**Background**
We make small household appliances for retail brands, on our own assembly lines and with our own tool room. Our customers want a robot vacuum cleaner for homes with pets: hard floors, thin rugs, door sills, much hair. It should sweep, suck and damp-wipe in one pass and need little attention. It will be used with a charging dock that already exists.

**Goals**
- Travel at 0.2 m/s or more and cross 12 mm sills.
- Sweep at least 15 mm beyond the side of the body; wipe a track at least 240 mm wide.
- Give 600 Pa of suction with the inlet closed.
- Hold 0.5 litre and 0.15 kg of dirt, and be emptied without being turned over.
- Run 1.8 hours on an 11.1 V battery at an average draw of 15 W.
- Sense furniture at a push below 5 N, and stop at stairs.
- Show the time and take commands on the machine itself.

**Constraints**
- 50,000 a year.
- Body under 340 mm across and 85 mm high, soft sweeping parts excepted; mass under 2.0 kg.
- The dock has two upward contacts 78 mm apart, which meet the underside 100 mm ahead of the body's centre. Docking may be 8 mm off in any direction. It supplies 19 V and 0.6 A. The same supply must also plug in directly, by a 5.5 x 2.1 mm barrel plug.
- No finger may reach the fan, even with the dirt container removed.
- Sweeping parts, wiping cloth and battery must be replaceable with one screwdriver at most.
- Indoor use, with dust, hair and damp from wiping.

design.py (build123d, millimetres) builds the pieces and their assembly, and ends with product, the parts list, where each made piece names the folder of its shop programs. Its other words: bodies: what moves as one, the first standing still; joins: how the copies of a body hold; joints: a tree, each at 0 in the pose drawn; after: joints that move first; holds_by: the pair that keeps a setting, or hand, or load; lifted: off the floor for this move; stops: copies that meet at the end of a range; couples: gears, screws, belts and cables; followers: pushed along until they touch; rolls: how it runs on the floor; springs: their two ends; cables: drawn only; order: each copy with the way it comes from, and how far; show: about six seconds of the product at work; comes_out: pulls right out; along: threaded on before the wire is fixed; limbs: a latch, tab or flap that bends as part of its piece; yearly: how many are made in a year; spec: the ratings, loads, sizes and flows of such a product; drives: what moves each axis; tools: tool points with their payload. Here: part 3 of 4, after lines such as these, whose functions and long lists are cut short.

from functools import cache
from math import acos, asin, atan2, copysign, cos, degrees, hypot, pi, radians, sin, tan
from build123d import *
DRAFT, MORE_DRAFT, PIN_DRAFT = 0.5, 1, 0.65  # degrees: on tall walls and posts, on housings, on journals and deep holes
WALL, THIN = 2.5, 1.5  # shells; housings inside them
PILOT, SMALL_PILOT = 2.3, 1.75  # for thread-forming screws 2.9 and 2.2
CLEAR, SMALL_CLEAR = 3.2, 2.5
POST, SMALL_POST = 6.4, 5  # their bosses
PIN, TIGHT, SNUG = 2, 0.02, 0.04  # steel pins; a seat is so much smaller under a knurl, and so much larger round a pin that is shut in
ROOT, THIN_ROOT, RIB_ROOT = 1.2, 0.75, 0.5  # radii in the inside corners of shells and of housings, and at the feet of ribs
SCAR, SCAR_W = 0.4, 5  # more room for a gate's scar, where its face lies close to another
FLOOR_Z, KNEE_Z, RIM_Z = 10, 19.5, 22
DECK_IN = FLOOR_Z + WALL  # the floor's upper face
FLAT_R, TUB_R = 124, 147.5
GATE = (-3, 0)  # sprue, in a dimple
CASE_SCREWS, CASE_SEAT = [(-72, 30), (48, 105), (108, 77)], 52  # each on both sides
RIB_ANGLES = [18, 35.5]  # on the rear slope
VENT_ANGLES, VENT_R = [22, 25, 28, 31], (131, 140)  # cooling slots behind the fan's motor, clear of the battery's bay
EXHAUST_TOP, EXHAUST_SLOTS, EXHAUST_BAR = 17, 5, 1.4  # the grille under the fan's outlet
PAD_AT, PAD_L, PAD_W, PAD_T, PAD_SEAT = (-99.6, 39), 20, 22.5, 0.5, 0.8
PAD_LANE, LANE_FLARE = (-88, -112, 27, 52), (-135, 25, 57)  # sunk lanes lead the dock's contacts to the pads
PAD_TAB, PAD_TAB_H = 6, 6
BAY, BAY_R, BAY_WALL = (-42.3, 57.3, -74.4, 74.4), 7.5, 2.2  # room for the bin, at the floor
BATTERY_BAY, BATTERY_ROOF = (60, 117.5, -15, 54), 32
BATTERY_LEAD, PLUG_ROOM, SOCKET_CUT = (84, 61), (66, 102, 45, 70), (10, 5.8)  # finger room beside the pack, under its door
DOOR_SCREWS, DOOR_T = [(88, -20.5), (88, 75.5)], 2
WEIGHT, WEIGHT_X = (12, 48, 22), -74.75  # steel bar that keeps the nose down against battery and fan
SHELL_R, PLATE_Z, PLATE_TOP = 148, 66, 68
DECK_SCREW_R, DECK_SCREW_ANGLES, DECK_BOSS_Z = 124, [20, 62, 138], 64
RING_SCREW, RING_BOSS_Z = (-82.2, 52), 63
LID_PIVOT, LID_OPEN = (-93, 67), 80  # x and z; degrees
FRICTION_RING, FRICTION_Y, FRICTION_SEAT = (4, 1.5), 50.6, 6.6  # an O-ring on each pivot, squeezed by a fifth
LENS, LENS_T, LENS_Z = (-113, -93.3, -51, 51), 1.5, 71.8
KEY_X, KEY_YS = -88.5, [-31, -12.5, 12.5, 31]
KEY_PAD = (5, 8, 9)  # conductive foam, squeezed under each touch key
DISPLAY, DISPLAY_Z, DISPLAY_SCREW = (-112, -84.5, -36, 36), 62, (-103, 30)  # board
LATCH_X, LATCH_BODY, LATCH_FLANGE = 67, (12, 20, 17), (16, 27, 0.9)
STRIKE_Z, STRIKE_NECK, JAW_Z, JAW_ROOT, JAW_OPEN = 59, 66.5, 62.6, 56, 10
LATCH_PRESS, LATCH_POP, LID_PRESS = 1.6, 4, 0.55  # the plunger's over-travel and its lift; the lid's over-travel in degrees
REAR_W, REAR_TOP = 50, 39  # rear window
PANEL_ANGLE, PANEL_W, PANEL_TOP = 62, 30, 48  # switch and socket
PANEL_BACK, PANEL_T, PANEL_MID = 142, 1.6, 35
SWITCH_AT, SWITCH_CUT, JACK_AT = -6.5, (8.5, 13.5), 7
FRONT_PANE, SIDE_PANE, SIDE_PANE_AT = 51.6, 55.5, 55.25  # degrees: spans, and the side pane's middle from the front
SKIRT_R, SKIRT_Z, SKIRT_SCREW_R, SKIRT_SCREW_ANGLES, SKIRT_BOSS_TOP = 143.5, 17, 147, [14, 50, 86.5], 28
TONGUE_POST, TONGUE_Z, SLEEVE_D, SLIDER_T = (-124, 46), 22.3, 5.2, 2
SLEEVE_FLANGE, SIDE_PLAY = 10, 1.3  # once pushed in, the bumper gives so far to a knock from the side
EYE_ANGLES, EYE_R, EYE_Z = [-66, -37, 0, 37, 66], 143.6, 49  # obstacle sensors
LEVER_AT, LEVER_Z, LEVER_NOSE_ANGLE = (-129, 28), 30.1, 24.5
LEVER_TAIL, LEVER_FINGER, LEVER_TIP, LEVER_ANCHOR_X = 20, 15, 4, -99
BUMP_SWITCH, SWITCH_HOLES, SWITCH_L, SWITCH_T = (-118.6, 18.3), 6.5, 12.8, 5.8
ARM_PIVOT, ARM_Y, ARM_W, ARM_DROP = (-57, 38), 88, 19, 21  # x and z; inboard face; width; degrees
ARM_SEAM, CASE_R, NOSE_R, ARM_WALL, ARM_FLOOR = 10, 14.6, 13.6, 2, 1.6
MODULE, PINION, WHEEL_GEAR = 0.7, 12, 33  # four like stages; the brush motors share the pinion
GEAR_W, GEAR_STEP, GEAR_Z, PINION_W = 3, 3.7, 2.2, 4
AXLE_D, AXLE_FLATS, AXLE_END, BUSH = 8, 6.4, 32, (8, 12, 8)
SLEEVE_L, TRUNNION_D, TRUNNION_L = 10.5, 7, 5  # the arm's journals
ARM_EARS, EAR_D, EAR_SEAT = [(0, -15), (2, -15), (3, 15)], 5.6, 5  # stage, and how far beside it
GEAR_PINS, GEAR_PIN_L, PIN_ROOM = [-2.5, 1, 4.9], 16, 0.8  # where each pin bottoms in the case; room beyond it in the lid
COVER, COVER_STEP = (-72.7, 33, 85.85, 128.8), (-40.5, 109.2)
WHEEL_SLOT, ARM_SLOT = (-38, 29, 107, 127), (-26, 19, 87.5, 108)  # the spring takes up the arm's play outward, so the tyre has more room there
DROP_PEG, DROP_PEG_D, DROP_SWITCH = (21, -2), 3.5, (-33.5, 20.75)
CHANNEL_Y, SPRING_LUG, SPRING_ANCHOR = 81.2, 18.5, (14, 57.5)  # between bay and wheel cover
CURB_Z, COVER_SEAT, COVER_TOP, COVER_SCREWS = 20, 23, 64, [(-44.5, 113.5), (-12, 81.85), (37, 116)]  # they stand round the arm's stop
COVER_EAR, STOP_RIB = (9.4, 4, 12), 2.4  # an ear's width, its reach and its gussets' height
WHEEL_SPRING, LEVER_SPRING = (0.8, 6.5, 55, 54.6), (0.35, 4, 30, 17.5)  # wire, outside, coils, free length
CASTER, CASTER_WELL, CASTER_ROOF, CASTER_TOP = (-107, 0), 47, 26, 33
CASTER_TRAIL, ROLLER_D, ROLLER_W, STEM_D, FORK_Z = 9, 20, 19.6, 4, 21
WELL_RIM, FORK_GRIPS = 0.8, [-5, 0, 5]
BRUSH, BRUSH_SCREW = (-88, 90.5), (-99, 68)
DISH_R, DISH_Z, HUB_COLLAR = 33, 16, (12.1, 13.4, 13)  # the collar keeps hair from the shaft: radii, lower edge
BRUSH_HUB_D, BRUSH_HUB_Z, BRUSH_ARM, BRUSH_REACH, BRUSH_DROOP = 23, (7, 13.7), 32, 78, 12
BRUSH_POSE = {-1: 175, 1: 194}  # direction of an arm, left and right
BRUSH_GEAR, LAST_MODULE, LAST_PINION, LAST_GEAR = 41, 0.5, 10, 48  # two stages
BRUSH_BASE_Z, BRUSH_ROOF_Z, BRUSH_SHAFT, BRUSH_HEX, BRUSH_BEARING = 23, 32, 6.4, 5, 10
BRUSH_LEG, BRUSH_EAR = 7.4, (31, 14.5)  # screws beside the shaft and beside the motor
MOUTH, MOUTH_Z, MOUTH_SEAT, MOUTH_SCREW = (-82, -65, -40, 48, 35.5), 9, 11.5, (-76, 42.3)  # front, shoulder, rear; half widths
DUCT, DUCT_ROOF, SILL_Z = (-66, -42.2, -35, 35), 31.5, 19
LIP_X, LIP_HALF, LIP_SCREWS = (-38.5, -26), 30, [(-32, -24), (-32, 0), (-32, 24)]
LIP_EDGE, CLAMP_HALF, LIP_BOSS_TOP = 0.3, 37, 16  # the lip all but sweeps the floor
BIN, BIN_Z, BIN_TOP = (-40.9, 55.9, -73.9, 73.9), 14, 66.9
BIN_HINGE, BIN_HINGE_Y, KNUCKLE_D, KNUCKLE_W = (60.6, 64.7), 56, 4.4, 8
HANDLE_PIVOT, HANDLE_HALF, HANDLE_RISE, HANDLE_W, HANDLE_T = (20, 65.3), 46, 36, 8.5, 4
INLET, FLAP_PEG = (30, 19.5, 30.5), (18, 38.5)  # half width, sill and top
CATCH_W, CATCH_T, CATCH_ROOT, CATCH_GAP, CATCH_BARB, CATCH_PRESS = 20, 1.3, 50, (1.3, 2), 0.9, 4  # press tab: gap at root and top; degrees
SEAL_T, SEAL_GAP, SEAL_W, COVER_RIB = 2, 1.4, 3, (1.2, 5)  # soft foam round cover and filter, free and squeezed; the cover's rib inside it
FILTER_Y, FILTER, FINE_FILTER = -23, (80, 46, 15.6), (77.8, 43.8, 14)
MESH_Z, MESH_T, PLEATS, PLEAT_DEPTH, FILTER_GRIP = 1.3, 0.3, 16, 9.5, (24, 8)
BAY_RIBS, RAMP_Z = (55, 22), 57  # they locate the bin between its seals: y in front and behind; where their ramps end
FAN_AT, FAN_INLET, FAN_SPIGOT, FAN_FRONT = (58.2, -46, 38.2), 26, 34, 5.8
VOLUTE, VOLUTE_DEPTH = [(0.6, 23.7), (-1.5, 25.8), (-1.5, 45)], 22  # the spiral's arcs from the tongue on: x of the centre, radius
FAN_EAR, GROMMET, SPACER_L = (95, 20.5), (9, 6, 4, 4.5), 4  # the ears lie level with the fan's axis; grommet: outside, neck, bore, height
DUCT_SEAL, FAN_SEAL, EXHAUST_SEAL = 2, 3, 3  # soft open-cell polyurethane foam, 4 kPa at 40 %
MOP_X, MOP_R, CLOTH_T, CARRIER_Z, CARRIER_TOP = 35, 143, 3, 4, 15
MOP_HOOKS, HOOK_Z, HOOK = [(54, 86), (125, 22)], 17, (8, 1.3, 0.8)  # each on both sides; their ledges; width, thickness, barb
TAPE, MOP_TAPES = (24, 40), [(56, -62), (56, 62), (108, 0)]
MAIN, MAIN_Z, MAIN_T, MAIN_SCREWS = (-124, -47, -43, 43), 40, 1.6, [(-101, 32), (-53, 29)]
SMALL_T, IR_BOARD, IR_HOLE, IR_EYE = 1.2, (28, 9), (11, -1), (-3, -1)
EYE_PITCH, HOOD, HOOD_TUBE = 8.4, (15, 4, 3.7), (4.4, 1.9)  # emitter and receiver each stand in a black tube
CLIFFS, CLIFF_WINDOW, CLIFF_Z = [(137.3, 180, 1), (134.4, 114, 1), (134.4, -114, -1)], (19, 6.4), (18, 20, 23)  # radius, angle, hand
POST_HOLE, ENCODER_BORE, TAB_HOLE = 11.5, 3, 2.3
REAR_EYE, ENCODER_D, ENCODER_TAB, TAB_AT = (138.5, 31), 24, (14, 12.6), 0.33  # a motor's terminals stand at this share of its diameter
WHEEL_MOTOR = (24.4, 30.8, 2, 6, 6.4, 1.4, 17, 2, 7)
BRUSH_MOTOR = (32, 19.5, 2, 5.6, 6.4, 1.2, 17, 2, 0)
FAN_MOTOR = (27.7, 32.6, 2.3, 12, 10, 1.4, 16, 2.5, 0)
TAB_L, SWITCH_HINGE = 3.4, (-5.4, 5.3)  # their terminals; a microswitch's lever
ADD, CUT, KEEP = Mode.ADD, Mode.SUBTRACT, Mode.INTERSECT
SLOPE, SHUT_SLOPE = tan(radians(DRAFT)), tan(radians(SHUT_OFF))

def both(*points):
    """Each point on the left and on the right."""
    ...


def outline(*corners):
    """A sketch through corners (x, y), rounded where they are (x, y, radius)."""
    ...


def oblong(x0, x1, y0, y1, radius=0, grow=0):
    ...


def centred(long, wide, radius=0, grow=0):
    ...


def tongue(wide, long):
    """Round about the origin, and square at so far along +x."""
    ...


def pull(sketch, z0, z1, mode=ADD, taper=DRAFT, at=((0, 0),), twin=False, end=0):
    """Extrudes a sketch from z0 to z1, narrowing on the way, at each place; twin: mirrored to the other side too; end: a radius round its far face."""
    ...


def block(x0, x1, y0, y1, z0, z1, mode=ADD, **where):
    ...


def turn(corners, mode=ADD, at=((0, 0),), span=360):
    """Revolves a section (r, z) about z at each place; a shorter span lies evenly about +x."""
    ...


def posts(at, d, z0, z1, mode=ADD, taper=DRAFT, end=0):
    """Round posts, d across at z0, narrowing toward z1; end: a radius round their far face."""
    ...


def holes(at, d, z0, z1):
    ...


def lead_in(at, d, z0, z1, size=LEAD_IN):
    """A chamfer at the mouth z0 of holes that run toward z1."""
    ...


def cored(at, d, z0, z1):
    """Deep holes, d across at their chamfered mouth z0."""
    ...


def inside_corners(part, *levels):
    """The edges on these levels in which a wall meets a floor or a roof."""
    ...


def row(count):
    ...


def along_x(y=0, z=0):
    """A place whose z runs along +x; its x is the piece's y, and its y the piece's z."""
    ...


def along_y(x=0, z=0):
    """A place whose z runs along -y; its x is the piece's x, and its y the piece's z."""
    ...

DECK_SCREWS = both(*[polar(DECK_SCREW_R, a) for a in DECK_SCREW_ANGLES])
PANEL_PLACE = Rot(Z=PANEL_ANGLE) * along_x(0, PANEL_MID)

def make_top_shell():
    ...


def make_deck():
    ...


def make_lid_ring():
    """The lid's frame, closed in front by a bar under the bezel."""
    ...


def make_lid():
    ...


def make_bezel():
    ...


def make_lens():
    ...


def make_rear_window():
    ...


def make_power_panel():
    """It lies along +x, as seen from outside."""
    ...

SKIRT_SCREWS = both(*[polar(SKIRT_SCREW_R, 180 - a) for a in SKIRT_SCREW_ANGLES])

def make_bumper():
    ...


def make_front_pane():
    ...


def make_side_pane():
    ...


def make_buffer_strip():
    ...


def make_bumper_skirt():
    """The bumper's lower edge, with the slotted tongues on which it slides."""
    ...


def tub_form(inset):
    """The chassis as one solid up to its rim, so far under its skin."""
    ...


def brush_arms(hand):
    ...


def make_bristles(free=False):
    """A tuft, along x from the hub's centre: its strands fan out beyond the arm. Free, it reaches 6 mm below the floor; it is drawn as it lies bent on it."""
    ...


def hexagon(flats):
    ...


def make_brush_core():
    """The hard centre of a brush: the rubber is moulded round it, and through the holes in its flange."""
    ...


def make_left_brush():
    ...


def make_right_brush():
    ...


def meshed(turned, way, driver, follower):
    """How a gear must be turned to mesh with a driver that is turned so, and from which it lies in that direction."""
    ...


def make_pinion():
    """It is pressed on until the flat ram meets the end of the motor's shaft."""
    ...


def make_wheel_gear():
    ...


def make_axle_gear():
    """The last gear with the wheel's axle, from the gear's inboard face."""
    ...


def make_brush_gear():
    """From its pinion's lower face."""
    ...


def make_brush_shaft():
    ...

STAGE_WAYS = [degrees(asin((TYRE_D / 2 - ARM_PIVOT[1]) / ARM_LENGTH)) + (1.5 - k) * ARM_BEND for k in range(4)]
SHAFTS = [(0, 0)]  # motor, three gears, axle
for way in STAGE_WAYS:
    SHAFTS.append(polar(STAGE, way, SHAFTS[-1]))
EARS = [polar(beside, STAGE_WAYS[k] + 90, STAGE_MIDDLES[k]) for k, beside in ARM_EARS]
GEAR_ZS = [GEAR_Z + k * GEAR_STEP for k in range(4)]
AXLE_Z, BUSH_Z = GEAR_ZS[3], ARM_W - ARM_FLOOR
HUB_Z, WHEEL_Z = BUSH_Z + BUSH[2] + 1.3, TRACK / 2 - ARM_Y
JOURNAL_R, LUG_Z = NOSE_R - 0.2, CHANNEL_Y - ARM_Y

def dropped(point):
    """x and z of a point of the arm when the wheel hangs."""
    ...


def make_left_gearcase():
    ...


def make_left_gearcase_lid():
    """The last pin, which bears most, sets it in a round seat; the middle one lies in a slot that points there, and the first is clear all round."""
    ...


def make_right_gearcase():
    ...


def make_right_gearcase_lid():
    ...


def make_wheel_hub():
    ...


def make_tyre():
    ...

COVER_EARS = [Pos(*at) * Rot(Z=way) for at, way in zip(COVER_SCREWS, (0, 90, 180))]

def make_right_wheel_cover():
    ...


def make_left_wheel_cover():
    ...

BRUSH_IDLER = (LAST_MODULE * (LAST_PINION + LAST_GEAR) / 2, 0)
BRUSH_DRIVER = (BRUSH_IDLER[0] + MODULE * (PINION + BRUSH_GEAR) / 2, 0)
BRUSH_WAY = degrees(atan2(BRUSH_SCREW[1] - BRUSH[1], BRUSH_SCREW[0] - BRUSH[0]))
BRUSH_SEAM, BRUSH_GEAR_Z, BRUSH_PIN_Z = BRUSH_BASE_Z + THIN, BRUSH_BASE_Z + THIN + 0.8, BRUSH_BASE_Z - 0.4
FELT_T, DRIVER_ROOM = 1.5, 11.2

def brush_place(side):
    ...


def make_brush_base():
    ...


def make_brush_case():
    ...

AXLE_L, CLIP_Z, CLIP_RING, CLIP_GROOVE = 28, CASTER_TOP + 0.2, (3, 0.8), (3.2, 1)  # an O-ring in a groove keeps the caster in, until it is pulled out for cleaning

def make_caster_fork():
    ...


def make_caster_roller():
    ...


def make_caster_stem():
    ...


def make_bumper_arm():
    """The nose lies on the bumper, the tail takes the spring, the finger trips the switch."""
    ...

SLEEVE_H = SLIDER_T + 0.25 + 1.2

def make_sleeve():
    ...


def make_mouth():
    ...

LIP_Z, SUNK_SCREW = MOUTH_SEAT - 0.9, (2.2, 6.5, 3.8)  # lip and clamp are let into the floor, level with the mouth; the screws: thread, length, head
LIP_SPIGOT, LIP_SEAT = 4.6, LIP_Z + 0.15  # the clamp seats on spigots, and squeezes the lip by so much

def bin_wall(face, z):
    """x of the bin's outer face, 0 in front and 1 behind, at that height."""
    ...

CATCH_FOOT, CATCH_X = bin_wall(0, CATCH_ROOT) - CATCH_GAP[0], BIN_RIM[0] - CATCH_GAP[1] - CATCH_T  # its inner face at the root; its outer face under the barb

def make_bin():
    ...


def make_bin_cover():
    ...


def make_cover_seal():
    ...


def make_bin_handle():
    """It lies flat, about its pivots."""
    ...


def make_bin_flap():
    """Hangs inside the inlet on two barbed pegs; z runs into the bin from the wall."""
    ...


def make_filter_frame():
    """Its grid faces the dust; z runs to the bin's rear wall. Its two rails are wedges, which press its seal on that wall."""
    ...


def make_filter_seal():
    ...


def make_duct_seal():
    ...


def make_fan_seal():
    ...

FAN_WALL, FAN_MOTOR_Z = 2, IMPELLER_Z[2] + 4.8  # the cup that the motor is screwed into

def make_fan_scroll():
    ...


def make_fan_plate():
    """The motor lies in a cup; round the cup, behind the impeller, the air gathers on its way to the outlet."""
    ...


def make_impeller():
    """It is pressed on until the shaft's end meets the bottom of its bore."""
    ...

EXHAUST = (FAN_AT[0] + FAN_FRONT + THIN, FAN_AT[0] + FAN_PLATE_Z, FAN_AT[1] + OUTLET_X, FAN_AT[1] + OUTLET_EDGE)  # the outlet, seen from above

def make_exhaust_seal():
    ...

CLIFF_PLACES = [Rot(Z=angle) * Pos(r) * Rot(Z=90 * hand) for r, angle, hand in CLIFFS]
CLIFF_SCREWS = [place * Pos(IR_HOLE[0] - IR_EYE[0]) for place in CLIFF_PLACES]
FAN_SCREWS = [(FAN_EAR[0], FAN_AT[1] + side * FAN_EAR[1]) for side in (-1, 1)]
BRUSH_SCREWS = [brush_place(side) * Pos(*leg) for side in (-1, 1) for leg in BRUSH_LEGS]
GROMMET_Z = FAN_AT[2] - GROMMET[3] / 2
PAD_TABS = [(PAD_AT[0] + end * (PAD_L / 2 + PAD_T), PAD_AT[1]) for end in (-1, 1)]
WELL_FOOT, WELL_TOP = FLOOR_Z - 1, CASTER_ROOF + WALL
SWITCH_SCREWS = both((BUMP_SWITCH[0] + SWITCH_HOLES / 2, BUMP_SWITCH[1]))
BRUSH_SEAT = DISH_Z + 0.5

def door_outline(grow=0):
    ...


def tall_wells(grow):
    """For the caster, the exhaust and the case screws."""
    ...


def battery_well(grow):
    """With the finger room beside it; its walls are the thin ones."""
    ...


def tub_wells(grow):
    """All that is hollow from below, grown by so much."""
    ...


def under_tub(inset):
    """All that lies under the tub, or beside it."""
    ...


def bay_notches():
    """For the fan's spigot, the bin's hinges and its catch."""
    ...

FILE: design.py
def bay_ribs():
    """They run out in ramps at the bay's mouth, and so lead the bin in."""
    with BuildPart() as ribs:
        for face, (way, y) in enumerate(zip((-1, 1), BAY_RIBS)):
            crest, mouth = bin_wall(face, FLOOR_Z) + way * 0.2, BAY[face] + way * (PLATE_Z - DECK_IN) * SLOPE
            pull(oblong(*sorted((crest, BAY[face] + way * 1.4)), y - 1.1, y + 1.1), FLOOR_Z, PLATE_Z, twin=True)
            ramp = outline((crest + way * (RAMP_Z - FLOOR_Z) * SLOPE, RAMP_Z), (mouth + way * 0.2, PLATE_Z + 0.5), (crest - way, PLATE_Z + 0.5), (crest - way, RAMP_Z))
            pull(ramp, y - 2, y + 2, CUT, 0, [along_y()], twin=True)
    return ribs.part


def anchor_plan():
    """A wheel spring's anchor, and the web that ties it to the bay's wall."""
    x, wall, near, far = SPRING_ANCHOR[0] + 6, BAY[3] + BAY_WALL, CHANNEL_Y - 1.4, CHANNEL_Y + 1.4
    half = [(3.5, wall - 1.2), (3.5, wall), (1.1, wall, 1), (1.1, near, 1), (6.4, near), (6.4, far)]
    return outline(*[(x + side * dx, *rest) for side in (1, -1) for dx, *rest in half[::side]])


def footed(radius, *walls):
    """Walls on a flat floor, into which they run in a radius."""
    with BuildPart() as floor:
        block(-160, 160, -160, 160, FLOOR_Z, DECK_IN)
        add(list(walls))
        fillet(inside_corners(floor, DECK_IN), radius)
    return floor.part


def chassis_fittings():
    """The walls, saddles and posts that stand in the tub."""
    x, z = ARM_PIVOT
    stop_x, stop_z = dropped(EARS[1])
    switch_x, switch_z = DROP_SWITCH
    anchor_x, anchor_z = SPRING_ANCHOR
    eye_x, eye_z = REAR_EYE
    long, wide = IR_BOARD
    with BuildPart() as curb:
        for inset, mode in ((0, ADD), (THIN, CUT)):
            front, rear, inner, outer = COVER
            plan = outline((front + inset, inner + inset), (rear - inset, inner + inset), (rear - inset, outer - inset), (COVER_STEP[0] + inset, outer - inset), (COVER_STEP[0] + inset, COVER_STEP[1] - inset), (front + inset, COVER_STEP[1] - inset))
            pull(plan, *((FLOOR_Z, CURB_Z) if mode == ADD else (CURB_Z, FLOOR_Z)), mode, twin=True)
    with BuildPart() as saddles:
        pull(oblong(x - 9.5, x + 9.5, ARM_Y - 3.4, ARM_Y - 0.3), FLOOR_Z, z - 9.5, twin=True)
        pull(oblong(x - 3.6, x + 3.6, ARM_Y + ARM_W + 0.2, ARM_Y + ARM_W + 3.6), FLOOR_Z, z - 1.8, twin=True)
        holes([along_y(x, z)], 2 * JOURNAL_R + 0.3, -ARM_Y, ARM_Y)
        holes([along_y(x, z)], TRUNNION_D + 0.3, -120, 120)
    with BuildPart() as bay:
        pull(oblong(*BAY, BAY_R, BAY_WALL), FLOOR_Z, PLATE_Z)
        pull(oblong(*BAY, BAY_R, (PLATE_Z - DECK_IN) * SLOPE), PLATE_Z, FLOOR_Z, CUT)
    with BuildPart() as uprights:  # an anchor for each wheel spring, a rib through each middle case screw, posts for the main board
        pull(anchor_plan(), FLOOR_Z, anchor_z - 3.5, twin=True)
        pull(oblong(CASE_SCREWS[1][0] - 0.9, CASE_SCREWS[1][0] + 0.9, BAY[3] + 1, 138), FLOOR_Z, RIM_Z - 0.5, twin=True)
        posts(both(MAIN_SCREWS[0]), SMALL_POST + 0.2, FLOOR_Z, MAIN_Z)
    with BuildPart() as fittings:
        add(footed(ROOT, bay.part, tall_wells(WALL)))
        add(footed(THIN_ROOT, curb.part, uprights.part, battery_well(WALL)))
        pull(oblong(CATCH_X - 1.9, BAY[0] - 1, -CATCH_W / 2 - 2.6, CATCH_W / 2 + 2.6), DUCT_ROOF + 1, PLATE_Z)  # closes the catch's pocket
        add(bay_notches(), mode=CUT)
        add([tub_wells(WALL), saddles.part, bay_ribs()])
        pull(oblong(stop_x - 2, stop_x + 2, ARM_Y + 5, ARM_Y + 15), FLOOR_Z, stop_z - EAR_D / 2, twin=True)  # ends the wheel's drop
        # A slot for each drop switch, and a peg for each wheel spring
        pull(oblong(switch_x - 8, switch_x + 8, BAY[3] + 1, COVER[2] + 1), FLOOR_Z, CURB_Z, twin=True)
        pull(oblong(switch_x - 7.9, switch_x + 7.9, BAY[3] + 1.1, CHANNEL_Y + 4.2), CURB_Z, switch_z + 1.4, twin=True)
        pull(centred(SWITCH_L + 0.2, SWITCH_T + 0.2), switch_z - 1.5, switch_z + 3, CUT, 0, both((switch_x, CHANNEL_Y)))
        pull(oblong(switch_x - 9, switch_x + 6, CHANNEL_Y - 1.9, CHANNEL_Y + 1.9), switch_z + 3, FLOOR_Z, CUT, twin=True)
        pull(oblong(anchor_x, anchor_x + 4, CHANNEL_Y - 1, CHANNEL_Y + 1), anchor_z - 3.5, anchor_z + 2.5, twin=True)
        # Ribs
        pull(oblong(112, TUB_R - 1, -0.8, 0.8), FLOOR_Z, RIM_Z - 0.5, at=[Rot(Z=a) for a in RIB_ANGLES], twin=True)
        pull(oblong(-90, WEIGHT_X - WEIGHT[0] / 2 - 0.1, 11.2, 12.8), FLOOR_Z, CASTER_ROOF, twin=True)
        pull(oblong(WEIGHT_X - WEIGHT[0] / 2, DUCT[0], WEIGHT[1] / 2 + 0.3, WEIGHT[1] / 2 + 1.9), FLOOR_Z, CASTER_ROOF, twin=True)  # they close the counterweight's pocket
        # Screw posts
        pull(tongue(POST, COVER_EAR[1] + 0.8), FLOOR_Z, CURB_Z, at=COVER_EARS, twin=True)
        posts(both(MAIN_SCREWS[1]), SMALL_POST, DUCT_ROOF, MAIN_Z)
        posts(both(LEVER_AT), POST + 0.8, FLOOR_Z, LEVER_Z - 0.1)
        posts(both(TONGUE_POST), POST + 0.8, FLOOR_Z, TONGUE_Z - 0.1)
        pull(centred(1.6, SLEEVE_FLANGE + 2), FLOOR_Z, TONGUE_Z - 0.1, at=both(TONGUE_POST))
        posts(FAN_SCREWS, POST + 0.6, FLOOR_Z, GROMMET_Z)
        posts(CLIFF_SCREWS, SMALL_POST, FLOOR_Z, CLIFF_Z[2])
        posts([*both(MOUTH_SCREW), *DOOR_SCREWS], SMALL_POST, FLOOR_Z, 19)
        posts(both((45, 55)), SMALL_POST + 1, FLOOR_Z, BIN_Z)  # the bin stands on these, and on the roof over the lip
        posts(LIP_SCREWS, SMALL_POST, BIN_Z, LIP_BOSS_TOP)
        for x, y in MOP_HOOKS:  # ledges for the mop's hooks
            pull(oblong(x - HOOK[0] / 2 - 1.2, x + HOOK[0] / 2 + 1.2, y + HOOK[1] + 0.05, y + HOOK[1] + 2.2), FLOOR_Z, HOOK_Z, twin=True)
        # On the caster's well: its bearing, a peg for each bump switch, anchors for the arms' springs
        posts([CASTER], STEM_D + 4, WELL_TOP, CASTER_TOP)
        posts(both((BUMP_SWITCH[0] - SWITCH_HOLES / 2, BUMP_SWITCH[1])), 1.9, WELL_TOP, WELL_TOP + 3)
        posts(both((LEVER_ANCHOR_X + 1.3, LEVER_AT[1] - LEVER_TAIL)), 2.6, WELL_TOP, LEVER_Z + 4)
        # Behind the rear window and the power panel
        pull(oblong(eye_x - 1.5, eye_x + SMALL_T + 1.5, long / 2 - 1.1, long / 2 + 1.8), FLOOR_Z, eye_z + wide / 2, twin=True)
        block(eye_x, eye_x + SMALL_T + 0.2, -long / 2 - 0.1, long / 2 + 0.1, eye_z - wide / 2, eye_z + wide, CUT)
        pull(oblong(136, SHELL_R - WALL - 1.4, -1.2, 1.2), FLOOR_Z, REAR_TOP - 5, at=[Rot(Z=10.6)], twin=True)
        pull(oblong(PANEL_BACK - 8, PANEL_BACK, -1.2, 1.2), FLOOR_Z, PANEL_MID + 3, at=[Rot(Z=PANEL_ANGLE) * Pos(Y=side * (PANEL_W / 2 + 1.5)) for side in (-1, 1)])
        add(under_tub(WALL / 2), mode=CUT)
    return fittings.part

def make_chassis():
    rear, flare, inner, outer = PAD_LANE
    lane = outline((rear, inner, 1.5), (rear, outer, 1.5), (flare, outer), (LANE_FLARE[0], LANE_FLARE[2]), LANE_FLARE[:2], (flare, inner))
    near, far = EXHAUST[2:]
    slot_pitch = (far - near - 0.4 + EXHAUST_BAR) / EXHAUST_SLOTS
    slots = [((EXHAUST[0] + EXHAUST[1]) / 2, (near + far) / 2 + k * slot_pitch) for k in row(EXHAUST_SLOTS)]
    with BuildPart() as chassis:
        add(tub_form(0))
        add(tub_form(WALL), mode=CUT)
        add(chassis_fittings())
        add(tub_wells(0), mode=CUT)
        turn([(0, FLOOR_Z), (1.8, FLOOR_Z), (2, FLOOR_Z + 0.8), (4.5, FLOOR_Z + 0.8), (5, FLOOR_Z + 2), (0, FLOOR_Z + 2)], at=[GATE])
        block(*WHEEL_SLOT, FLOOR_Z, FLOOR_Z + 7, CUT, twin=True)
        block(*ARM_SLOT, FLOOR_Z, DECK_IN + THIN_ROOT, CUT, twin=True)
        pull(oblong(27, 54, -45, 45, 2), FLOOR_Z, FLOOR_Z + 0.3, CUT, 0)  # field for the rating label
        block(MOUTH[2], LIP_X[0], -SCAR_W / 2, SCAR_W / 2, FLOOR_Z, MOUTH_SEAT, CUT)  # room for the scar of the mouth's gate
        pull(lane, FLOOR_Z, FLOOR_Z + PAD_SEAT, CUT, 0, twin=True)
        lead_in([CASTER], CASTER_WELL, FLOOR_Z, CASTER_ROOF, WELL_RIM)
        turn([(HUB_COLLAR[0], DISH_Z + 0.5), (HUB_COLLAR[0] + 0.1, HUB_COLLAR[2]), (HUB_COLLAR[1] - 0.1, HUB_COLLAR[2]), (HUB_COLLAR[1], DISH_Z + 0.5)], at=both(BRUSH))
        pull(centred(VOLUTE_DEPTH - 0.4, slot_pitch - EXHAUST_BAR, 1), EXHAUST_TOP - WALL, EXHAUST_TOP, CUT, 0, slots)
        pull(centred(PAD_T + 0.5, PAD_TAB + 0.3), FLOOR_Z, DECK_IN + 1, CUT, 0, both(*PAD_TABS))
        pull(oblong(*VENT_R, -1.4, 1.4, 1.3), FLOOR_Z, KNEE_Z, CUT, 0, [Rot(Z=a) for a in VENT_ANGLES], twin=True)
        pull(oblong(-HOOK[0] / 2 - 0.2, HOOK[0] / 2 + 0.2, -1.6, HOOK[1] + 0.05), HOOK_Z, FLOOR_Z - 1, CUT, 0, MOP_HOOKS, twin=True)
        pull(centred(*SOCKET_CUT[::-1]), BATTERY_ROOF, BATTERY_ROOF + THIN, CUT, 0, [BATTERY_LEAD])
        holes([CASTER], STEM_D + 0.25, CASTER_ROOF, CASTER_TOP)
        lead_in([CASTER], STEM_D + 0.25, CASTER_ROOF, CASTER_TOP, 0.6)  # for the stem's O-ring
        holes(both(BRUSH), BRUSH_BEARING + 0.2, DISH_Z, DISH_Z + WALL)
        lead_in(both(BRUSH), BRUSH_BEARING + 0.2, DISH_Z + WALL, DISH_Z)
        holes(both(BRUSH), 2 * BRUSH_LEG + 5, DISH_Z, BRUSH_SEAT)
        holes(both(BRUSH_SCREW), 5, DISH_Z, BRUSH_SEAT)
        holes(BRUSH_SCREWS, SMALL_CLEAR, DISH_Z, DISH_Z + WALL)
        posts(SWITCH_SCREWS, 4.4, CASTER_ROOF, CASTER_ROOF - 1.8)
        cored(SWITCH_SCREWS, 1.5, WELL_TOP, CASTER_ROOF - 1.8)
        posts(LIP_SCREWS, LIP_SPIGOT, MOUTH_SEAT, LIP_SEAT)
        holes(both(*CASE_SCREWS), CLEAR, CASE_SEAT, CASE_SEAT + WALL)
        for places, top, deep in ((FAN_SCREWS, GROMMET_Z, 20), (both(*COVER_SCREWS), CURB_Z, 7.3), (both(LEVER_AT), LEVER_Z, 12), (both(TONGUE_POST), TONGUE_Z, 7)):
            cored(places, PILOT, top, top - deep)
        for places, top, deep in ((both(MAIN_SCREWS[0]), MAIN_Z, 10), (both(MAIN_SCREWS[1]), MAIN_Z, 6), (CLIFF_SCREWS, CLIFF_Z[2], 6)):
            cored(places, SMALL_PILOT, top, top - deep)
        cored([*both(MOUTH_SCREW), *DOOR_SCREWS], SMALL_PILOT, MOUTH_SEAT - 0.1, 17.6)
        cored(LIP_SCREWS, SMALL_PILOT + 0.05, LIP_SEAT, LIP_BOSS_TOP)
    return chassis.part


def make_counterweight():
    with BuildPart() as bar:
        extrude(centred(*WEIGHT[:2]), WEIGHT[2])
    return bar.part


def make_battery_door():
    with BuildPart() as door:
        pull(door_outline(-0.25), FLOOR_Z, FLOOR_Z + DOOR_T, taper=0)
        holes(DOOR_SCREWS, SMALL_CLEAR, FLOOR_Z, FLOOR_Z + DOOR_T)
    return door.part


def make_cliff_window():
    low, flange, top = CLIFF_Z
    long, wide = CLIFF_WINDOW
    with BuildPart() as window:
        pull(centred(long, wide, 1), top, low)
        pull(centred(long + 2.6, wide - 2, 0.5), flange, top, taper=0)
        pull(centred(long - 2.2, wide - 2.2, 0.3), top, low + 1.1, CUT)  # the sensor's hood stands in it
    return window.part


def make_sensor_hood():
    """It stands on an infrared board, and its black wall parts emitter and receiver right up to the window."""
    long, wide, high = HOOD
    with BuildPart() as hood:
        pull(centred(long, wide, 0.5), 0, high)
        pull(centred(*HOOD_TUBE, 0.3), 0, high, CUT, at=[(end * EYE_PITCH / 2, 0) for end in (-1, 1)])
    return hood.part


PAD_BEND, PAD_FOLD = 0.5, 0.25  # inside radii: in the die, and over the floor


def make_charging_pad(folded=True):
    """From its contact face up; the tabs go through the floor and are folded over it, and one takes the wire."""
    end, floor = PAD_L / 2 + PAD_T * 1.5, DECK_IN - FLOOR_Z - PAD_SEAT + PAD_T
    tip = end - PAD_T - PAD_FOLD - (PAD_TAB_H - floor + PAD_FOLD - pi / 2 * (PAD_FOLD + PAD_T / 2))
    tab = [(end, floor + PAD_T, PAD_FOLD + PAD_T), (tip, floor + PAD_T), (tip, floor), (end - PAD_T, floor, PAD_FOLD)] if folded else [(end, PAD_TAB_H), (end - PAD_T, PAD_TAB_H)]
    half = [(end, 0, PAD_BEND + PAD_T), *tab, (end - PAD_T, PAD_T, PAD_BEND)]
    with BuildPart() as tabs:
        pull(outline(*half, *[(-x, *rest) for x, *rest in half[::-1]]), -PAD_TAB / 2, PAD_TAB / 2, taper=0, at=[along_y()])
    with BuildPart() as pad:
        extrude(centred(PAD_L - 1, PAD_W, 1), PAD_T)
        add(tabs.part)
    return pad.part


# ---------------------------------------------------------------- circuit boards

def make_main_board():
    with BuildPart() as board:
        extrude(oblong(*MAIN, 2), MAIN_T)
        holes(both(*MAIN_SCREWS), SMALL_CLEAR, 0, MAIN_T)
        holes(both(CASE_SCREWS[0]), POST_HOLE, 0, MAIN_T)
    return board.part


def make_display_board():
    with BuildPart() as board:
        extrude(oblong(*DISPLAY, 1.5), SMALL_T)
        holes(both(DISPLAY_SCREW), SMALL_CLEAR, 0, SMALL_T)
    return board.part


def make_infrared_board():
    with BuildPart() as board:
        extrude(centred(*IR_BOARD), SMALL_T)
        holes([IR_HOLE], SMALL_CLEAR, 0, SMALL_T)
    return board.part


def make_encoder_board():
    with BuildPart() as board:
        posts([(0, 0)], ENCODER_D, 0, SMALL_T, taper=0)
        pull(oblong(-ENCODER_TAB[0] / 2, ENCODER_TAB[0] / 2, 0, ENCODER_TAB[1], 1), 0, SMALL_T, taper=0)  # carries the plug
        holes([(0, 0)], ENCODER_BORE, 0, SMALL_T)
        holes([(side * WHEEL_MOTOR[0] * TAB_AT, 0) for side in (-1, 1)], TAB_HOLE, 0, SMALL_T)
    return board.part


# ---------------------------------------------------------------- bought parts

def motor_can(can, long, shaft, _, boss, boss_h, pitch, thread, tail):
    with BuildPart() as motor:
        turn([(0, boss_h), (boss / 2, boss_h), (boss / 2, 0), (can / 2, 0, 0.9), (can / 2, 2.5 - long), (can / 2 - 0.5, 2.5 - long), (can / 2 - 0.5, -long), (3, -long), (3, -long - 1.2), (0, -long - 1.2)])
        block(-0.2, 0.2, -1, 1, -long, -long - TAB_L, at=[(side * can * TAB_AT, 0) for side in (-1, 1)])
        holes([(0, 0)], shaft + 0.04, -long - 2 if tail else -long + 2, boss_h)
        holes([(side * pitch / 2, 0) for side in (-1, 1)], thread, -3.5, 0)
    return motor.part


def motor_shaft(_, long, shaft, out, *rest):
    with BuildPart() as rotor:
        posts([(0, 0)], shaft, -long - rest[-1] if rest[-1] else 2 - long, out, taper=0)
        chamfer(rotor.edges().group_by(Axis.Z)[-1], 0.2)
    return rotor.part


def screw(d, long, head, high, point):
    """A pan head with a cross recess; point: the length of the tip's cone."""
    with BuildPart() as part:
        turn([(0, -long), (0.1 * d if point > 1 else 0.38 * d, -long), (d / 2, point - long), (d / 2, 0), (head / 2, 0), (head / 2, high * 0.5), (head * 0.31, high), (0, high)])
        pull(centred(head * 0.5, 0.5), high, high * 0.35, CUT, 0, [Rot(Z=0), Rot(Z=90)])
    return part.part


def sunk_screw(d, long, head):
    """A countersunk head of 90 degrees with a cross recess; z = 0 is its top."""
    with BuildPart() as part:
        turn([(0, -long), (0.1 * d, -long), (d / 2, 0.8 * d - long), (d / 2, (d - head) / 2 - 0.2), (head / 2, -0.2), (head / 2, 0), (0, 0)])
        pull(centred(head * 0.5, 0.5), 0, -1, CUT, 0, [Rot(Z=0), Rot(Z=90)])
    return part.part


def ring(outside, bore, long):
    with BuildPart() as part:
        posts([(0, 0)], outside, 0, long, taper=0)
        holes([(0, 0)], bore, 0, long)
    return part.part


def dowel(long):
    with BuildPart() as pin:
        posts([(0, 0)], PIN, 0, long, taper=0)
        chamfer(pin.edges().filter_by(GeomType.CIRCLE), 0.2)
    return pin.part


def slab(long, wide, thick):
    with BuildPart() as part:
        extrude(centred(long, wide), thick)
    return part.part


def o_ring(bore, cord):
    with BuildPart() as part:
        Torus((bore + cord) / 2, cord / 2)
    return part.part


def make_battery_socket():
    """With the pack's plug in it; z = 0 is the underside of the wall that it snaps into."""
    long, wide = SOCKET_CUT
    with BuildPart() as socket:
        pull(centred(long - 0.2, wide - 0.2), -7, 11, taper=0)
        pull(centred(long + 3, wide - 0.2), THIN, THIN + 1, taper=0)
        for end in (-1, 1):  # snap wedges
            pull(outline((end * (long / 2 - 0.1), 0), (end * (long / 2 + 0.5), -0.1), (end * (long / 2 - 0.1), -3.5)), -1.5, 1.5, taper=0, at=[along_y()])
    return socket.part


def make_grommet():
    outside, neck, bore, high = GROMMET
    low, top = (high - THIN) / 2, (high + THIN) / 2
    with BuildPart() as grommet:
        turn([(bore / 2, 0), (outside / 2, 0, 0.6), (outside / 2, low), (neck / 2, low), (neck / 2, top), (outside / 2, top), (outside / 2, high, 0.6), (bore / 2, high)])
    return grommet.part


def make_battery():
    """Three 18650 cells and their protection board in a shrunk sleeve."""
    with BuildPart() as pack:
        for k in (-1, 0, 1):
            turn([(0, -33.8), (9.8, -33.8, 2.6), (9.8, 33.8, 2.6), (0, 33.8)], at=[along_y(k * 18.4, 9.8)])
        block(-18.4, 18.4, -33, 33, 1.5, 18.1)
    return pack.part


def make_mesh():
    return slab(FILTER[0] - 3.6, FILTER[1] - 3.6, MESH_T)


def make_fine_filter():
    """Level pleats of 0.023 m2 in a soft rim, which is deeper than they are: the air gathers behind them."""
    wide, high, deep = FINE_FILTER
    folds = [((high - 1.2) * (k / PLEATS - 1) / 2, PLEAT_DEPTH * (k % 2)) for k in range(2 * PLEATS + 1)]
    with BuildPart() as pleats:
        pull(outline(*folds, *[(y, z + 2) for y, z in folds[::-1]]), 1 - wide / 2, wide / 2 - 1, taper=0, at=[along_x()])
    with BuildPart() as part:
        extrude(centred(wide, high, 0.8), deep)
        extrude(centred(wide - 2.4, high - 2.4), deep, mode=CUT)
        add(pleats.part)
    return part.part


def make_switch_case():
    with BuildPart() as case:
        block(-SWITCH_L / 2, SWITCH_L / 2, -1.5, 5, 0, SWITCH_T)
        chamfer(case.edges().filter_by(Axis.Z), 0.4)
        block(-0.25, 0.25, -5, -1.5, SWITCH_T / 2 - 0.6, SWITCH_T / 2 + 0.6, at=[(x, 0) for x in (-5.08, 0, 5.08)])  # terminals
        holes([(end * SWITCH_HOLES / 2, 0) for end in (-1, 1)], 2, 0, SWITCH_T)
        block(-2.75, -0.25, 2.2, 5, SWITCH_T / 2 - 0.85, SWITCH_T / 2 + 0.85, CUT)  # the plunger's guide
        holes([SWITCH_HINGE], 1.3, SWITCH_T / 2 - 1.7, SWITCH_T / 2 + 1.7)
    return case.part


def make_switch_lever():
    with BuildPart() as lever:
        posts([SWITCH_HINGE], 1.2, SWITCH_T / 2 - 1.6, SWITCH_T / 2 + 1.6, taper=0)
        block(0, 10.8, -0.15, 0.15, SWITCH_T / 2 - 1.6, SWITCH_T / 2 + 1.6, at=[Pos(*SWITCH_HINGE) * Rot(Z=12.5)])
        posts([along_y(-1.5, SWITCH_T / 2)], 1.6, -6.06, -4, taper=0)  # plunger
    return lever.part


def make_rocker_housing():
    with BuildPart() as housing:
        pull(centred(15, 10.5, 1), 0, 1.5, taper=0)
        pull(centred(13.2, 8.2), 0, -10.5, taper=0)
        for end in (-1, 1):  # snap wedges
            pull(outline((end * 6.55, -PANEL_T), (end * 7.3, -2.4), (end * 6.55, -6.8)), -1.9, 1.9, taper=0, at=[along_y()])
        pull(centred(11.2, 6.8), 1.5, -4, CUT, 0)
        holes([along_y(0, 0.75)], 1.3, -3.85, 3.85)
        pull(centred(0.8, 2.8), -10.5, -16.5, taper=0, at=[(0, 0), (5, 0)])
    return housing.part


def make_rocker():
    with BuildSketch() as side:
        Circle(5.45)
        add(outline((0, 1.05), (5.45, 2.1), (5.45, -2), (-5.45, -2), (-5.45, 2.1)), mode=KEEP)
    with BuildPart() as rocker:
        pull(side.sketch, -3.25, 3.25, taper=0, at=[along_y(0, 0.75) * Rot(Z=11)])
        posts([along_y(0, 0.75)], 1.2, -3.8, 3.8, taper=0)
    return rocker.part


def make_jack():
    with BuildPart() as jack:
        turn([(0, -13), (3.25, -13), (3.25, -8), (4, -8), (4, 0), (5, 0), (5, 2), (2.9, 2), (2.9, -7.5), (1, -7.5), (1, 0.5), (0, 0.5)])
    return jack.part


def make_jack_nut():
    with BuildPart() as nut:
        extrude(hexagon(13), 4)
        holes([(0, 0)], 8, 0, 4)
    return nut.part


JAW_Y, JAW_T, JAW_CAM, PLUNGER_Z = 2.2, 0.8, 0.9, JAW_ROOT - 1.5  # a jaw's inner face, its thickness and the cam on its back; the plunger's foot
JAW_PIVOT = JAW_Y + JAW_T / 2


def make_latch_case():
    """Its bore keeps the jaws shut, until the plunger lifts their cams into the wide mouth."""
    long, wide, deep = LATCH_BODY
    bore, floor, knee = JAW_Y + JAW_T + JAW_CAM, PLUNGER_Z - LATCH_PRESS, JAW_Z + 1.2
    half = [(bore, floor), (bore, knee), (bore + 1.6, knee + 2), (bore + 1.6, PLATE_TOP + 1)]
    with BuildPart() as case:
        pull(centred(long - 0.2, wide - 0.2), PLATE_TOP, PLATE_TOP - deep, taper=0)
        pull(centred(*LATCH_FLANGE[:2], 2), PLATE_TOP, PLATE_TOP + LATCH_FLANGE[2], taper=0)
        pull(outline((wide / 2 - 0.1, PLATE_Z), (wide / 2 + 0.4, PLATE_Z - 0.1), (wide / 2 - 0.1, PLATE_Z - 4)), -2, 2, taper=0, at=[along_x()], twin=True)
        pull(outline(*half, *[(-y, z) for y, z in half[::-1]]), -3.6, 3.6, CUT, 0, [along_x()])
        block(-4.7, 4.7, -1.1, 1.1, floor, JAW_ROOT + LATCH_POP, CUT)  # grooves that end the plunger's travel
    return case.part


def make_latch_plunger():
    """It is sprung upward; the lid's strike stands on it, between its two jaws."""
    half = JAW_Y + JAW_T + JAW_CAM - 0.1
    with BuildPart() as plunger:
        block(-3.5, 3.5, -half, half, PLUNGER_Z, JAW_ROOT + 1)
        block(-4.6, 4.6, -1, 1, PLUNGER_Z, JAW_ROOT)
        block(-3.5, 3.5, -1.1, 1.1, JAW_ROOT, STRIKE_Z)
        block(-2.55, 2.55, JAW_Y - 0.3, half, JAW_ROOT - JAW_T / 2 - 0.1, STRIKE_Z, CUT, twin=True)
        holes([along_x(side * JAW_PIVOT, JAW_ROOT) for side in (-1, 1)], JAW_T + 0.06, -3.3, 3.3)
    return plunger.part


def make_latch_jaw():
    """The right one; it is sprung outward."""
    back = JAW_Y + JAW_T
    crest = back + JAW_CAM - 0.02
    side = outline((JAW_Y, JAW_ROOT), (back, JAW_ROOT), (back, JAW_Z - 0.6), (crest, JAW_Z + 0.4), (crest, JAW_Z + 1), (back, JAW_Z + 1.6), (JAW_Y, JAW_Z + 1.6), (1.3, JAW_Z + 0.5), (1.3, JAW_Z), (JAW_Y, JAW_Z))
    with BuildPart() as jaw:
        pull(side, -2.5, 2.5, taper=0, at=[along_x()])
        posts([along_x(JAW_PIVOT, JAW_ROOT)], JAW_T - 0.04, -3.2, 3.2, taper=0)
    return jaw.part


# ---------------------------------------------------------------- springs

SIDES = (-1, 1)
WHEEL_SPRING_ENDS = (ARM_PIVOT[0], ARM_PIVOT[1] + SPRING_LUG), SPRING_ANCHOR  # x and z
WHEEL_SPRING_L = hypot(*[b - a for a, b in zip(*WHEEL_SPRING_ENDS)])
LEVER_SPRING_AT = (LEVER_AT[0] + LEVER_TIP / 2, LEVER_AT[1] - LEVER_TAIL, LEVER_Z + SLIDER_T / 2)
LEVER_SPRING_L = LEVER_ANCHOR_X - LEVER_SPRING_AT[0]


def make_wheel_spring():
    """Its span from lug to peg; the hooks reach on, into the lug's notch and round the peg."""
    wire, outside, *_ = WHEEL_SPRING
    return ring(outside, outside - 2 * wire, WHEEL_SPRING_L)


def make_bumper_spring():
    wire, outside, *_ = LEVER_SPRING
    return ring(outside, outside - 2 * wire, LEVER_SPRING_L)


# ---------------------------------------------------------------- places

UP = Rot(X=180)  # a screw that points up; a part that lies on its face
FAN = Pos(FAN_AT[0]) * along_x(*FAN_AT[1:])
FAN_MOTOR_PLACE = FAN * Pos(Z=FAN_MOTOR_Z) * Rot(Z=90) * UP
FRONT_WALL = Pos(bin_wall(0, 0)) * Rot(Y=-DRAFT) * along_x()
FILTER_PLACE = Pos(bin_wall(1, 0)) * Rot(Y=DRAFT) * along_x(FILTER_Y, BIN_Z + THIN + FILTER[1] / 2) * Pos(Z=-THIN - SEAL_GAP - FILTER[2])
PANEL_FACE = PANEL_BACK + PANEL_T
ROCKER_PLACE, JACK_PLACE = PANEL_PLACE * Pos(SWITCH_AT, 0, PANEL_FACE) * Rot(Z=90), PANEL_PLACE * Pos(JACK_AT, 0, PANEL_FACE)
BUMP_SWITCHES = [Pos(BUMP_SWITCH[0], -BUMP_SWITCH[1], WELL_TOP + SWITCH_T) * UP, Pos(*BUMP_SWITCH, WELL_TOP)]
DROP_SWITCHES = [Plane((DROP_SWITCH[0], side * CHANNEL_Y - SWITCH_T / 2, DROP_SWITCH[1]), (-1, 0, 0), (0, 1, 0)).location for side in SIDES]
CLIFF_BOARDS = [place * Pos(-IR_EYE[0], IR_EYE[1], CLIFF_Z[2] + SMALL_T) * UP for place in CLIFF_PLACES]
BUMPER_BOARDS = [Rot(Z=180 + angle) * Pos(EYE_R) * along_x(0, EYE_Z) for angle in EYE_ANGLES]
REAR_BOARD = Pos(REAR_EYE[0]) * along_x(0, REAR_EYE[1])
INFRARED_BOARDS = [*CLIFF_BOARDS, *BUMPER_BOARDS, REAR_BOARD]
BATTERY_AT = ((BATTERY_BAY[0] + BATTERY_BAY[1]) / 2, (BATTERY_BAY[2] + BATTERY_BAY[3]) / 2, FLOOR_Z + DOOR_T)
SLEEVE_PLACES = [Pos(*at, LEVER_Z - 0.1) for at in both(LEVER_AT)] + [Pos(*at, TONGUE_Z - 0.1) for at in both(TONGUE_POST)]
ROLLER_AT = (CASTER[0] - CASTER_TRAIL, ROLLER_D / 2)  # x and z
WHEEL_TURNS = [0]  # how each gear stands, from the pinion on
for way in STAGE_WAYS:
    WHEEL_TURNS.append(meshed(WHEEL_TURNS[-1], way, PINION, WHEEL_GEAR))
MOTOR_TURN, ENCODER_Z = STAGE_WAYS[0] + 90, -WHEEL_MOTOR[1] - 1.2


def on_arm(side, at=(0, 0), z=0, turned=0):
    """A place in a wheel arm; the right arm is the left one's mirror image."""
    arm = Plane((ARM_PIVOT[0], side * ARM_Y, ARM_PIVOT[1]), (1, 0, 0), (0, side, 0)).location
    return arm * Pos(at[0], -side * at[1], z) * Rot(Z=-side * turned)


def on_axle(side, z):
    return on_arm(side, SHAFTS[4], z, WHEEL_TURNS[4])


def encoder_place(side):
    """Its plug lies ahead of the motor's axis on both sides."""
    return on_arm(side, z=ENCODER_Z, turned=MOTOR_TURN + 90 - 90 * side) * UP


def brush_axis(side):
    return Pos(BRUSH[0], side * BRUSH[1]) * Rot(Z=BRUSH_POSE[side])


def brush_turns(side):
    """How the middle gear and the pinion stand."""
    middle = meshed(BRUSH_POSE[side] - side * BRUSH_WAY, 0, LAST_GEAR, LAST_PINION)
    return middle, meshed(middle, 0, BRUSH_GEAR, PINION)


def brush_pinion_place(side):
    return brush_place(side) * Pos(*BRUSH_DRIVER, BRUSH_ROOF_Z + THIN - BRUSH_MOTOR[3]) * Rot(Z=brush_turns(side)[1])


def brush_motor_place(side):
    return brush_place(side) * Pos(*BRUSH_DRIVER, BRUSH_ROOF_Z + THIN) * Rot(Z=90) * UP


def motor_screws(place, motor, wall):
    return [place * Pos(end * motor[6] / 2, 0, wall) for end in (-1, 1)]


def wheel_spring_place(side):
    (x0, z0), (x1, z1) = WHEEL_SPRING_ENDS
    return Plane((x0, side * CHANNEL_Y, z0), z_dir=(x1 - x0, 0, z1 - z0)).location


if __name__ == "__main__":
    long_screw, fan_screw = (screw(2.9, long, 5.5, 2.41, 2.32) for long in (9.5, 13))
    ear_screw, small_screw = (screw(2.2, long, 4.2, 1.83, 1.76) for long in (9.5, 6.5))
    switch_screw, motor_screw, fan_motor_screw = screw(1.9, 9.5, 3.6, 1.58, 1.52), screw(2, 4, 4, 1.6, 0.24), screw(2.5, 5, 5, 2.1, 0.3)
    wheel_motor, wheel_rotor, brush_motor, brush_rotor = motor_can(*WHEEL_MOTOR), motor_shaft(*WHEEL_MOTOR), motor_can(*BRUSH_MOTOR), motor_shaft(*BRUSH_MOTOR)
    pinion, wheel_gear, axle_gear, hub, tyre = make_pinion(), make_wheel_gear(), make_axle_gear(), make_wheel_hub(), make_tyre()
    brush_base, brush_case, brush_gear, brush_shaft = make_brush_base(), make_brush_case(), make_brush_gear(), make_brush_shaft()
    switch, lever, infrared, encoder = make_switch_case(), make_switch_lever(), make_infrared_board(), make_encoder_board()
    side_pane, tuft, sleeve, bumper_arm, window, pad, grommet = make_side_pane(), make_bristles(), make_sleeve(), make_bumper_arm(), make_cliff_window(), make_charging_pad(), make_grommet()
    wheel_spring, bumper_spring = make_wheel_spring(), make_bumper_spring()
    brush_core, hood, jaw, lip_screw = make_brush_core(), make_sensor_hood(), make_latch_jaw(), sunk_screw(*SUNK_SCREW)
    gear_pin, brush_pin, hinge_pin, handle_pin = dowel(GEAR_PIN_L), dowel(10), dowel(14), dowel(8)
    bush, magnet, felt = ring(BUSH[1], BUSH[0], BUSH[2]), ring(10, WHEEL_MOTOR[2] + SNUG, 2.8), ring(BRUSH_BEARING, 6, FELT_T)
    key, tape = slab(*KEY_PAD), slab(*TAPE, CARRIER_Z - CLOTH_T)
    friction_ring, spacer, washer = o_ring(*FRICTION_RING), ring(GROMMET[2], 3, SPACER_L), ring(7, 3.2, 0.5)

    assembly = Compound(children=[
        Pos() * make_chassis(),  # Chassis-1
        Pos() * make_top_shell(),  # Top shell-1
        Pos() * make_deck(),  # Deck-1
        Pos() * make_lid_ring(),  # Lid ring-1
        Pos() * make_lid(),  # Lid-1
        *[along_y(*LID_PIVOT) * Pos(Z=-side * FRICTION_Y) * friction_ring for side in SIDES],  # Friction ring
        Pos() * make_bezel(),  # Display bezel-1
        Pos(Z=LENS_Z) * make_lens(),  # Display lens-1
        Pos(Z=DISPLAY_Z) * make_display_board(),  # Display board-1
        *[Pos(KEY_X, y, DISPLAY_Z + SMALL_T) * key for y in KEY_YS],  # Key pad
        *[Pos(*at, DISPLAY_Z) * UP * small_screw for at in both(DISPLAY_SCREW)],  # Display screw
        Pos(LATCH_X) * make_latch_case(),  # Latch-1
        Pos(LATCH_X) * make_latch_plunger(),  # Latch plunger-1
        *[Pos(LATCH_X) * Rot(Z=90 - 90 * side) * jaw for side in SIDES],  # Latch jaw
        *[Pos(*at, DECK_BOSS_Z - THIN) * UP * small_screw for at in DECK_SCREWS],  # Deck screw
        *[Pos(*at, RING_BOSS_Z - THIN) * UP * small_screw for at in both(RING_SCREW)],  # Ring screw
        *[Pos(*at, CASE_SEAT) * UP * long_screw for at in both(*CASE_SCREWS)],  # Case screw
        Pos() * make_rear_window(),  # Rear window-1
        Rot(Z=PANEL_ANGLE) * make_power_panel(),  # Power panel-1
        ROCKER_PLACE * make_rocker_housing(),  # Main switch-1
        ROCKER_PLACE * make_rocker(),  # Rocker-1
        JACK_PLACE * make_jack(),  # Charging socket-1
        JACK_PLACE * Pos(Z=-PANEL_T - 4) * Rot(Z=30) * make_jack_nut(),  # Socket nut-1

        Pos() * make_bumper(),  # Bumper-1
        Pos() * make_bumper_skirt(),  # Bumper skirt-1
        Pos() * make_buffer_strip(),  # Buffer strip-1
        Rot(Z=180) * make_front_pane(),  # Front pane-1
        *[Rot(Z=180 - side * SIDE_PANE_AT) * side_pane for side in SIDES],  # Side pane
        *[Pos(*at, SKIRT_Z + 2) * UP * small_screw for at in SKIRT_SCREWS],  # Skirt screw
        Pos(LEVER_AT[0], -LEVER_AT[1], LEVER_SPRING_AT[2]) * UP * bumper_arm,  # Bumper arm-1
        Pos(*LEVER_AT, LEVER_SPRING_AT[2]) * bumper_arm,  # Bumper arm-2
        *[Pos(x) * along_x(y, z) * bumper_spring for x, y, z in both(LEVER_SPRING_AT)],  # Bumper spring
        *[place * sleeve for place in SLEEVE_PLACES],  # Sleeve
        *[place * Pos(Z=SLEEVE_H) * long_screw for place in SLEEVE_PLACES],  # Sleeve screw
        *[place * switch for place in BUMP_SWITCHES + DROP_SWITCHES],  # Microswitch
        *[place * lever for place in BUMP_SWITCHES + DROP_SWITCHES],  # Switch lever
        *[Pos(*at, WELL_TOP + SWITCH_T) * switch_screw for at in SWITCH_SCREWS],  # Switch screw

        on_arm(-1) * make_left_gearcase(),  # Left gearcase-1
        on_arm(1) * make_right_gearcase(),  # Right gearcase-1
        on_arm(-1) * make_left_gearcase_lid(),  # Left gearcase lid-1
        on_arm(1) * make_right_gearcase_lid(),  # Right gearcase lid-1
        *[on_arm(side, at, EAR_SEAT) * UP * ear_screw for side in SIDES for at in EARS],  # Gearcase screw
        *[on_arm(side, turned=MOTOR_TURN) * wheel_motor for side in SIDES],  # Wheel motor
        *[on_arm(side) * wheel_rotor for side in SIDES],  # Wheel motor shaft
        *[place * motor_screw for side in SIDES for place in motor_screws(on_arm(side, turned=MOTOR_TURN), WHEEL_MOTOR, ARM_FLOOR)],  # Wheel motor screw
        *[encoder_place(side) * encoder for side in SIDES],  # Encoder board
        *[on_arm(side, z=ENCODER_Z - 3) * UP * magnet for side in SIDES],  # Encoder magnet

        *[place * pinion for place in [on_arm(side, z=WHEEL_MOTOR[3] - PINION_W) for side in SIDES] + [brush_pinion_place(side) for side in SIDES]],  # Pinion
        *[on_arm(side, SHAFTS[k], GEAR_ZS[k - 1], WHEEL_TURNS[k]) * wheel_gear for side in SIDES for k in (1, 2, 3)],  # Wheel gear
        *[on_arm(side, at, z) * gear_pin for side in SIDES for at, z in zip(SHAFTS[1:], GEAR_PINS)],  # Gear pin
        *[on_axle(side, AXLE_Z) * axle_gear for side in SIDES],  # Axle gear
        *[on_axle(side, BUSH_Z) * bush for side in SIDES],  # Axle bush
        *[on_axle(side, WHEEL_Z) * hub for side in SIDES],  # Wheel hub
        *[on_axle(side, WHEEL_Z) * tyre for side in SIDES],  # Tyre
        *[on_axle(side, AXLE_END + THIN) * long_screw for side in SIDES],  # Wheel screw
        Pos() * make_left_wheel_cover(),  # Left wheel cover-1
        Pos() * make_right_wheel_cover(),  # Right wheel cover-1
        *[Pos(*at, COVER_SEAT) * long_screw for at in both(*COVER_SCREWS)],  # Cover screw
        *[wheel_spring_place(side) * wheel_spring for side in SIDES],  # Wheel spring

        Pos(*CASTER) * make_caster_fork(),  # Caster fork-1
        Pos(*CASTER) * make_caster_stem(),  # Caster stem-1
        Pos(*CASTER, CLIP_Z + CLIP_RING[1] / 2) * o_ring(*CLIP_RING),  # Caster ring-1
        along_y(*ROLLER_AT) * make_caster_roller(),  # Caster roller-1
        along_y(*ROLLER_AT) * Pos(Z=-AXLE_L / 2) * dowel(AXLE_L),  # Roller pin-1

        *[brush_place(side) * brush_base for side in SIDES],  # Brush base
        *[brush_place(side) * brush_case for side in SIDES],  # Brush case
        *[brush_place(side) * Pos(*at, BRUSH_BASE_Z) * UP * small_screw for side in SIDES for at in both(BRUSH_EAR)],  # Brush case screw
        *[brush_motor_place(side) * brush_motor for side in SIDES],  # Brush motor
        *[brush_motor_place(side) * brush_rotor for side in SIDES],  # Brush motor shaft
        *[place * motor_screw for side in SIDES for place in motor_screws(brush_motor_place(side), BRUSH_MOTOR, THIN)],  # Brush motor screw
        *[brush_place(side) * Pos(*BRUSH_IDLER, BRUSH_GEAR_Z) * Rot(Z=brush_turns(side)[0]) * brush_gear for side in SIDES],  # Brush gear
        *[brush_place(side) * Pos(*BRUSH_IDLER, BRUSH_PIN_Z) * brush_pin for side in SIDES],  # Brush pin
        *[brush_axis(side) * brush_shaft for side in SIDES],  # Brush shaft
        *[brush_axis(side) * Pos(Z=BRUSH_HUB_Z[1]) * felt for side in SIDES],  # Felt washer
        *[place * Pos(Z=BRUSH_SEAT) * UP * small_screw for place in BRUSH_SCREWS],  # Brush drive screw
        brush_axis(-1) * make_left_brush(),  # Left brush-1
        brush_axis(1) * make_right_brush(),  # Right brush-1
        *[brush_axis(side) * brush_core for side in SIDES],  # Brush core
        *[brush_axis(side) * place * tuft for side in SIDES for place in brush_arms(-side)],  # Bristles
        *[brush_axis(side) * Pos(Z=BRUSH_HUB_Z[0] + 1.7) * UP * small_screw for side in SIDES],  # Brush screw

        FAN * make_fan_scroll(),  # Fan scroll-1
        FAN * make_fan_plate(),  # Fan plate-1
        FAN * make_impeller(),  # Impeller-1
        FAN_MOTOR_PLACE * motor_can(*FAN_MOTOR),  # Fan motor-1
        FAN_MOTOR_PLACE * motor_shaft(*FAN_MOTOR),  # Fan motor shaft-1
        *[place * fan_motor_screw for place in motor_screws(FAN_MOTOR_PLACE, FAN_MOTOR, FAN_WALL)],  # Fan motor screw
        FAN * Pos(Z=-FAN_SEAL) * make_fan_seal(),  # Fan seal-1
        Pos(Z=EXHAUST_TOP) * make_exhaust_seal(),  # Exhaust seal-1
        *[Pos(*at, GROMMET_Z) * grommet for at in FAN_SCREWS],  # Fan grommet
        *[Pos(*at, GROMMET_Z) * spacer for at in FAN_SCREWS],  # Fan spacer
        *[Pos(*at, GROMMET_Z + SPACER_L) * washer for at in FAN_SCREWS],  # Fan washer
        *[Pos(*at, GROMMET_Z + SPACER_L + 0.5) * fan_screw for at in FAN_SCREWS],  # Fan screw

        Pos() * make_bin(),  # Bin-1
        Pos() * make_bin_cover(),  # Bin cover-1
        Pos(Z=BIN_TOP - SEAL_T) * make_cover_seal(),  # Cover seal-1
        Pos(HANDLE_PIVOT[0], 0, HANDLE_PIVOT[1]) * make_bin_handle(),  # Bin handle-1
        *[along_y(*HANDLE_PIVOT) * Pos(Z=-side * (HANDLE_HALF - 0.2) - 4) * handle_pin for side in SIDES],  # Handle pin
        *[along_y(*BIN_HINGE) * Pos(Z=-side * BIN_HINGE_Y - 7) * hinge_pin for side in SIDES],  # Hinge pin
        FRONT_WALL * Pos(0, FLAP_PEG[1], THIN) * make_bin_flap(),  # Bin flap-1
        FRONT_WALL * Pos(Z=-DUCT_SEAL) * make_duct_seal(),  # Duct seal-1
        FILTER_PLACE * make_filter_frame(),  # Filter frame-1
        FILTER_PLACE * Pos(Z=MESH_Z) * make_mesh(),  # Filter mesh-1
        FILTER_PLACE * Pos(Z=MESH_Z + MESH_T) * make_fine_filter(),  # Fine filter-1
        FILTER_PLACE * Pos(Z=FILTER[2]) * make_filter_seal(),  # Filter seal-1
        Pos() * make_mouth(),  # Suction mouth-1
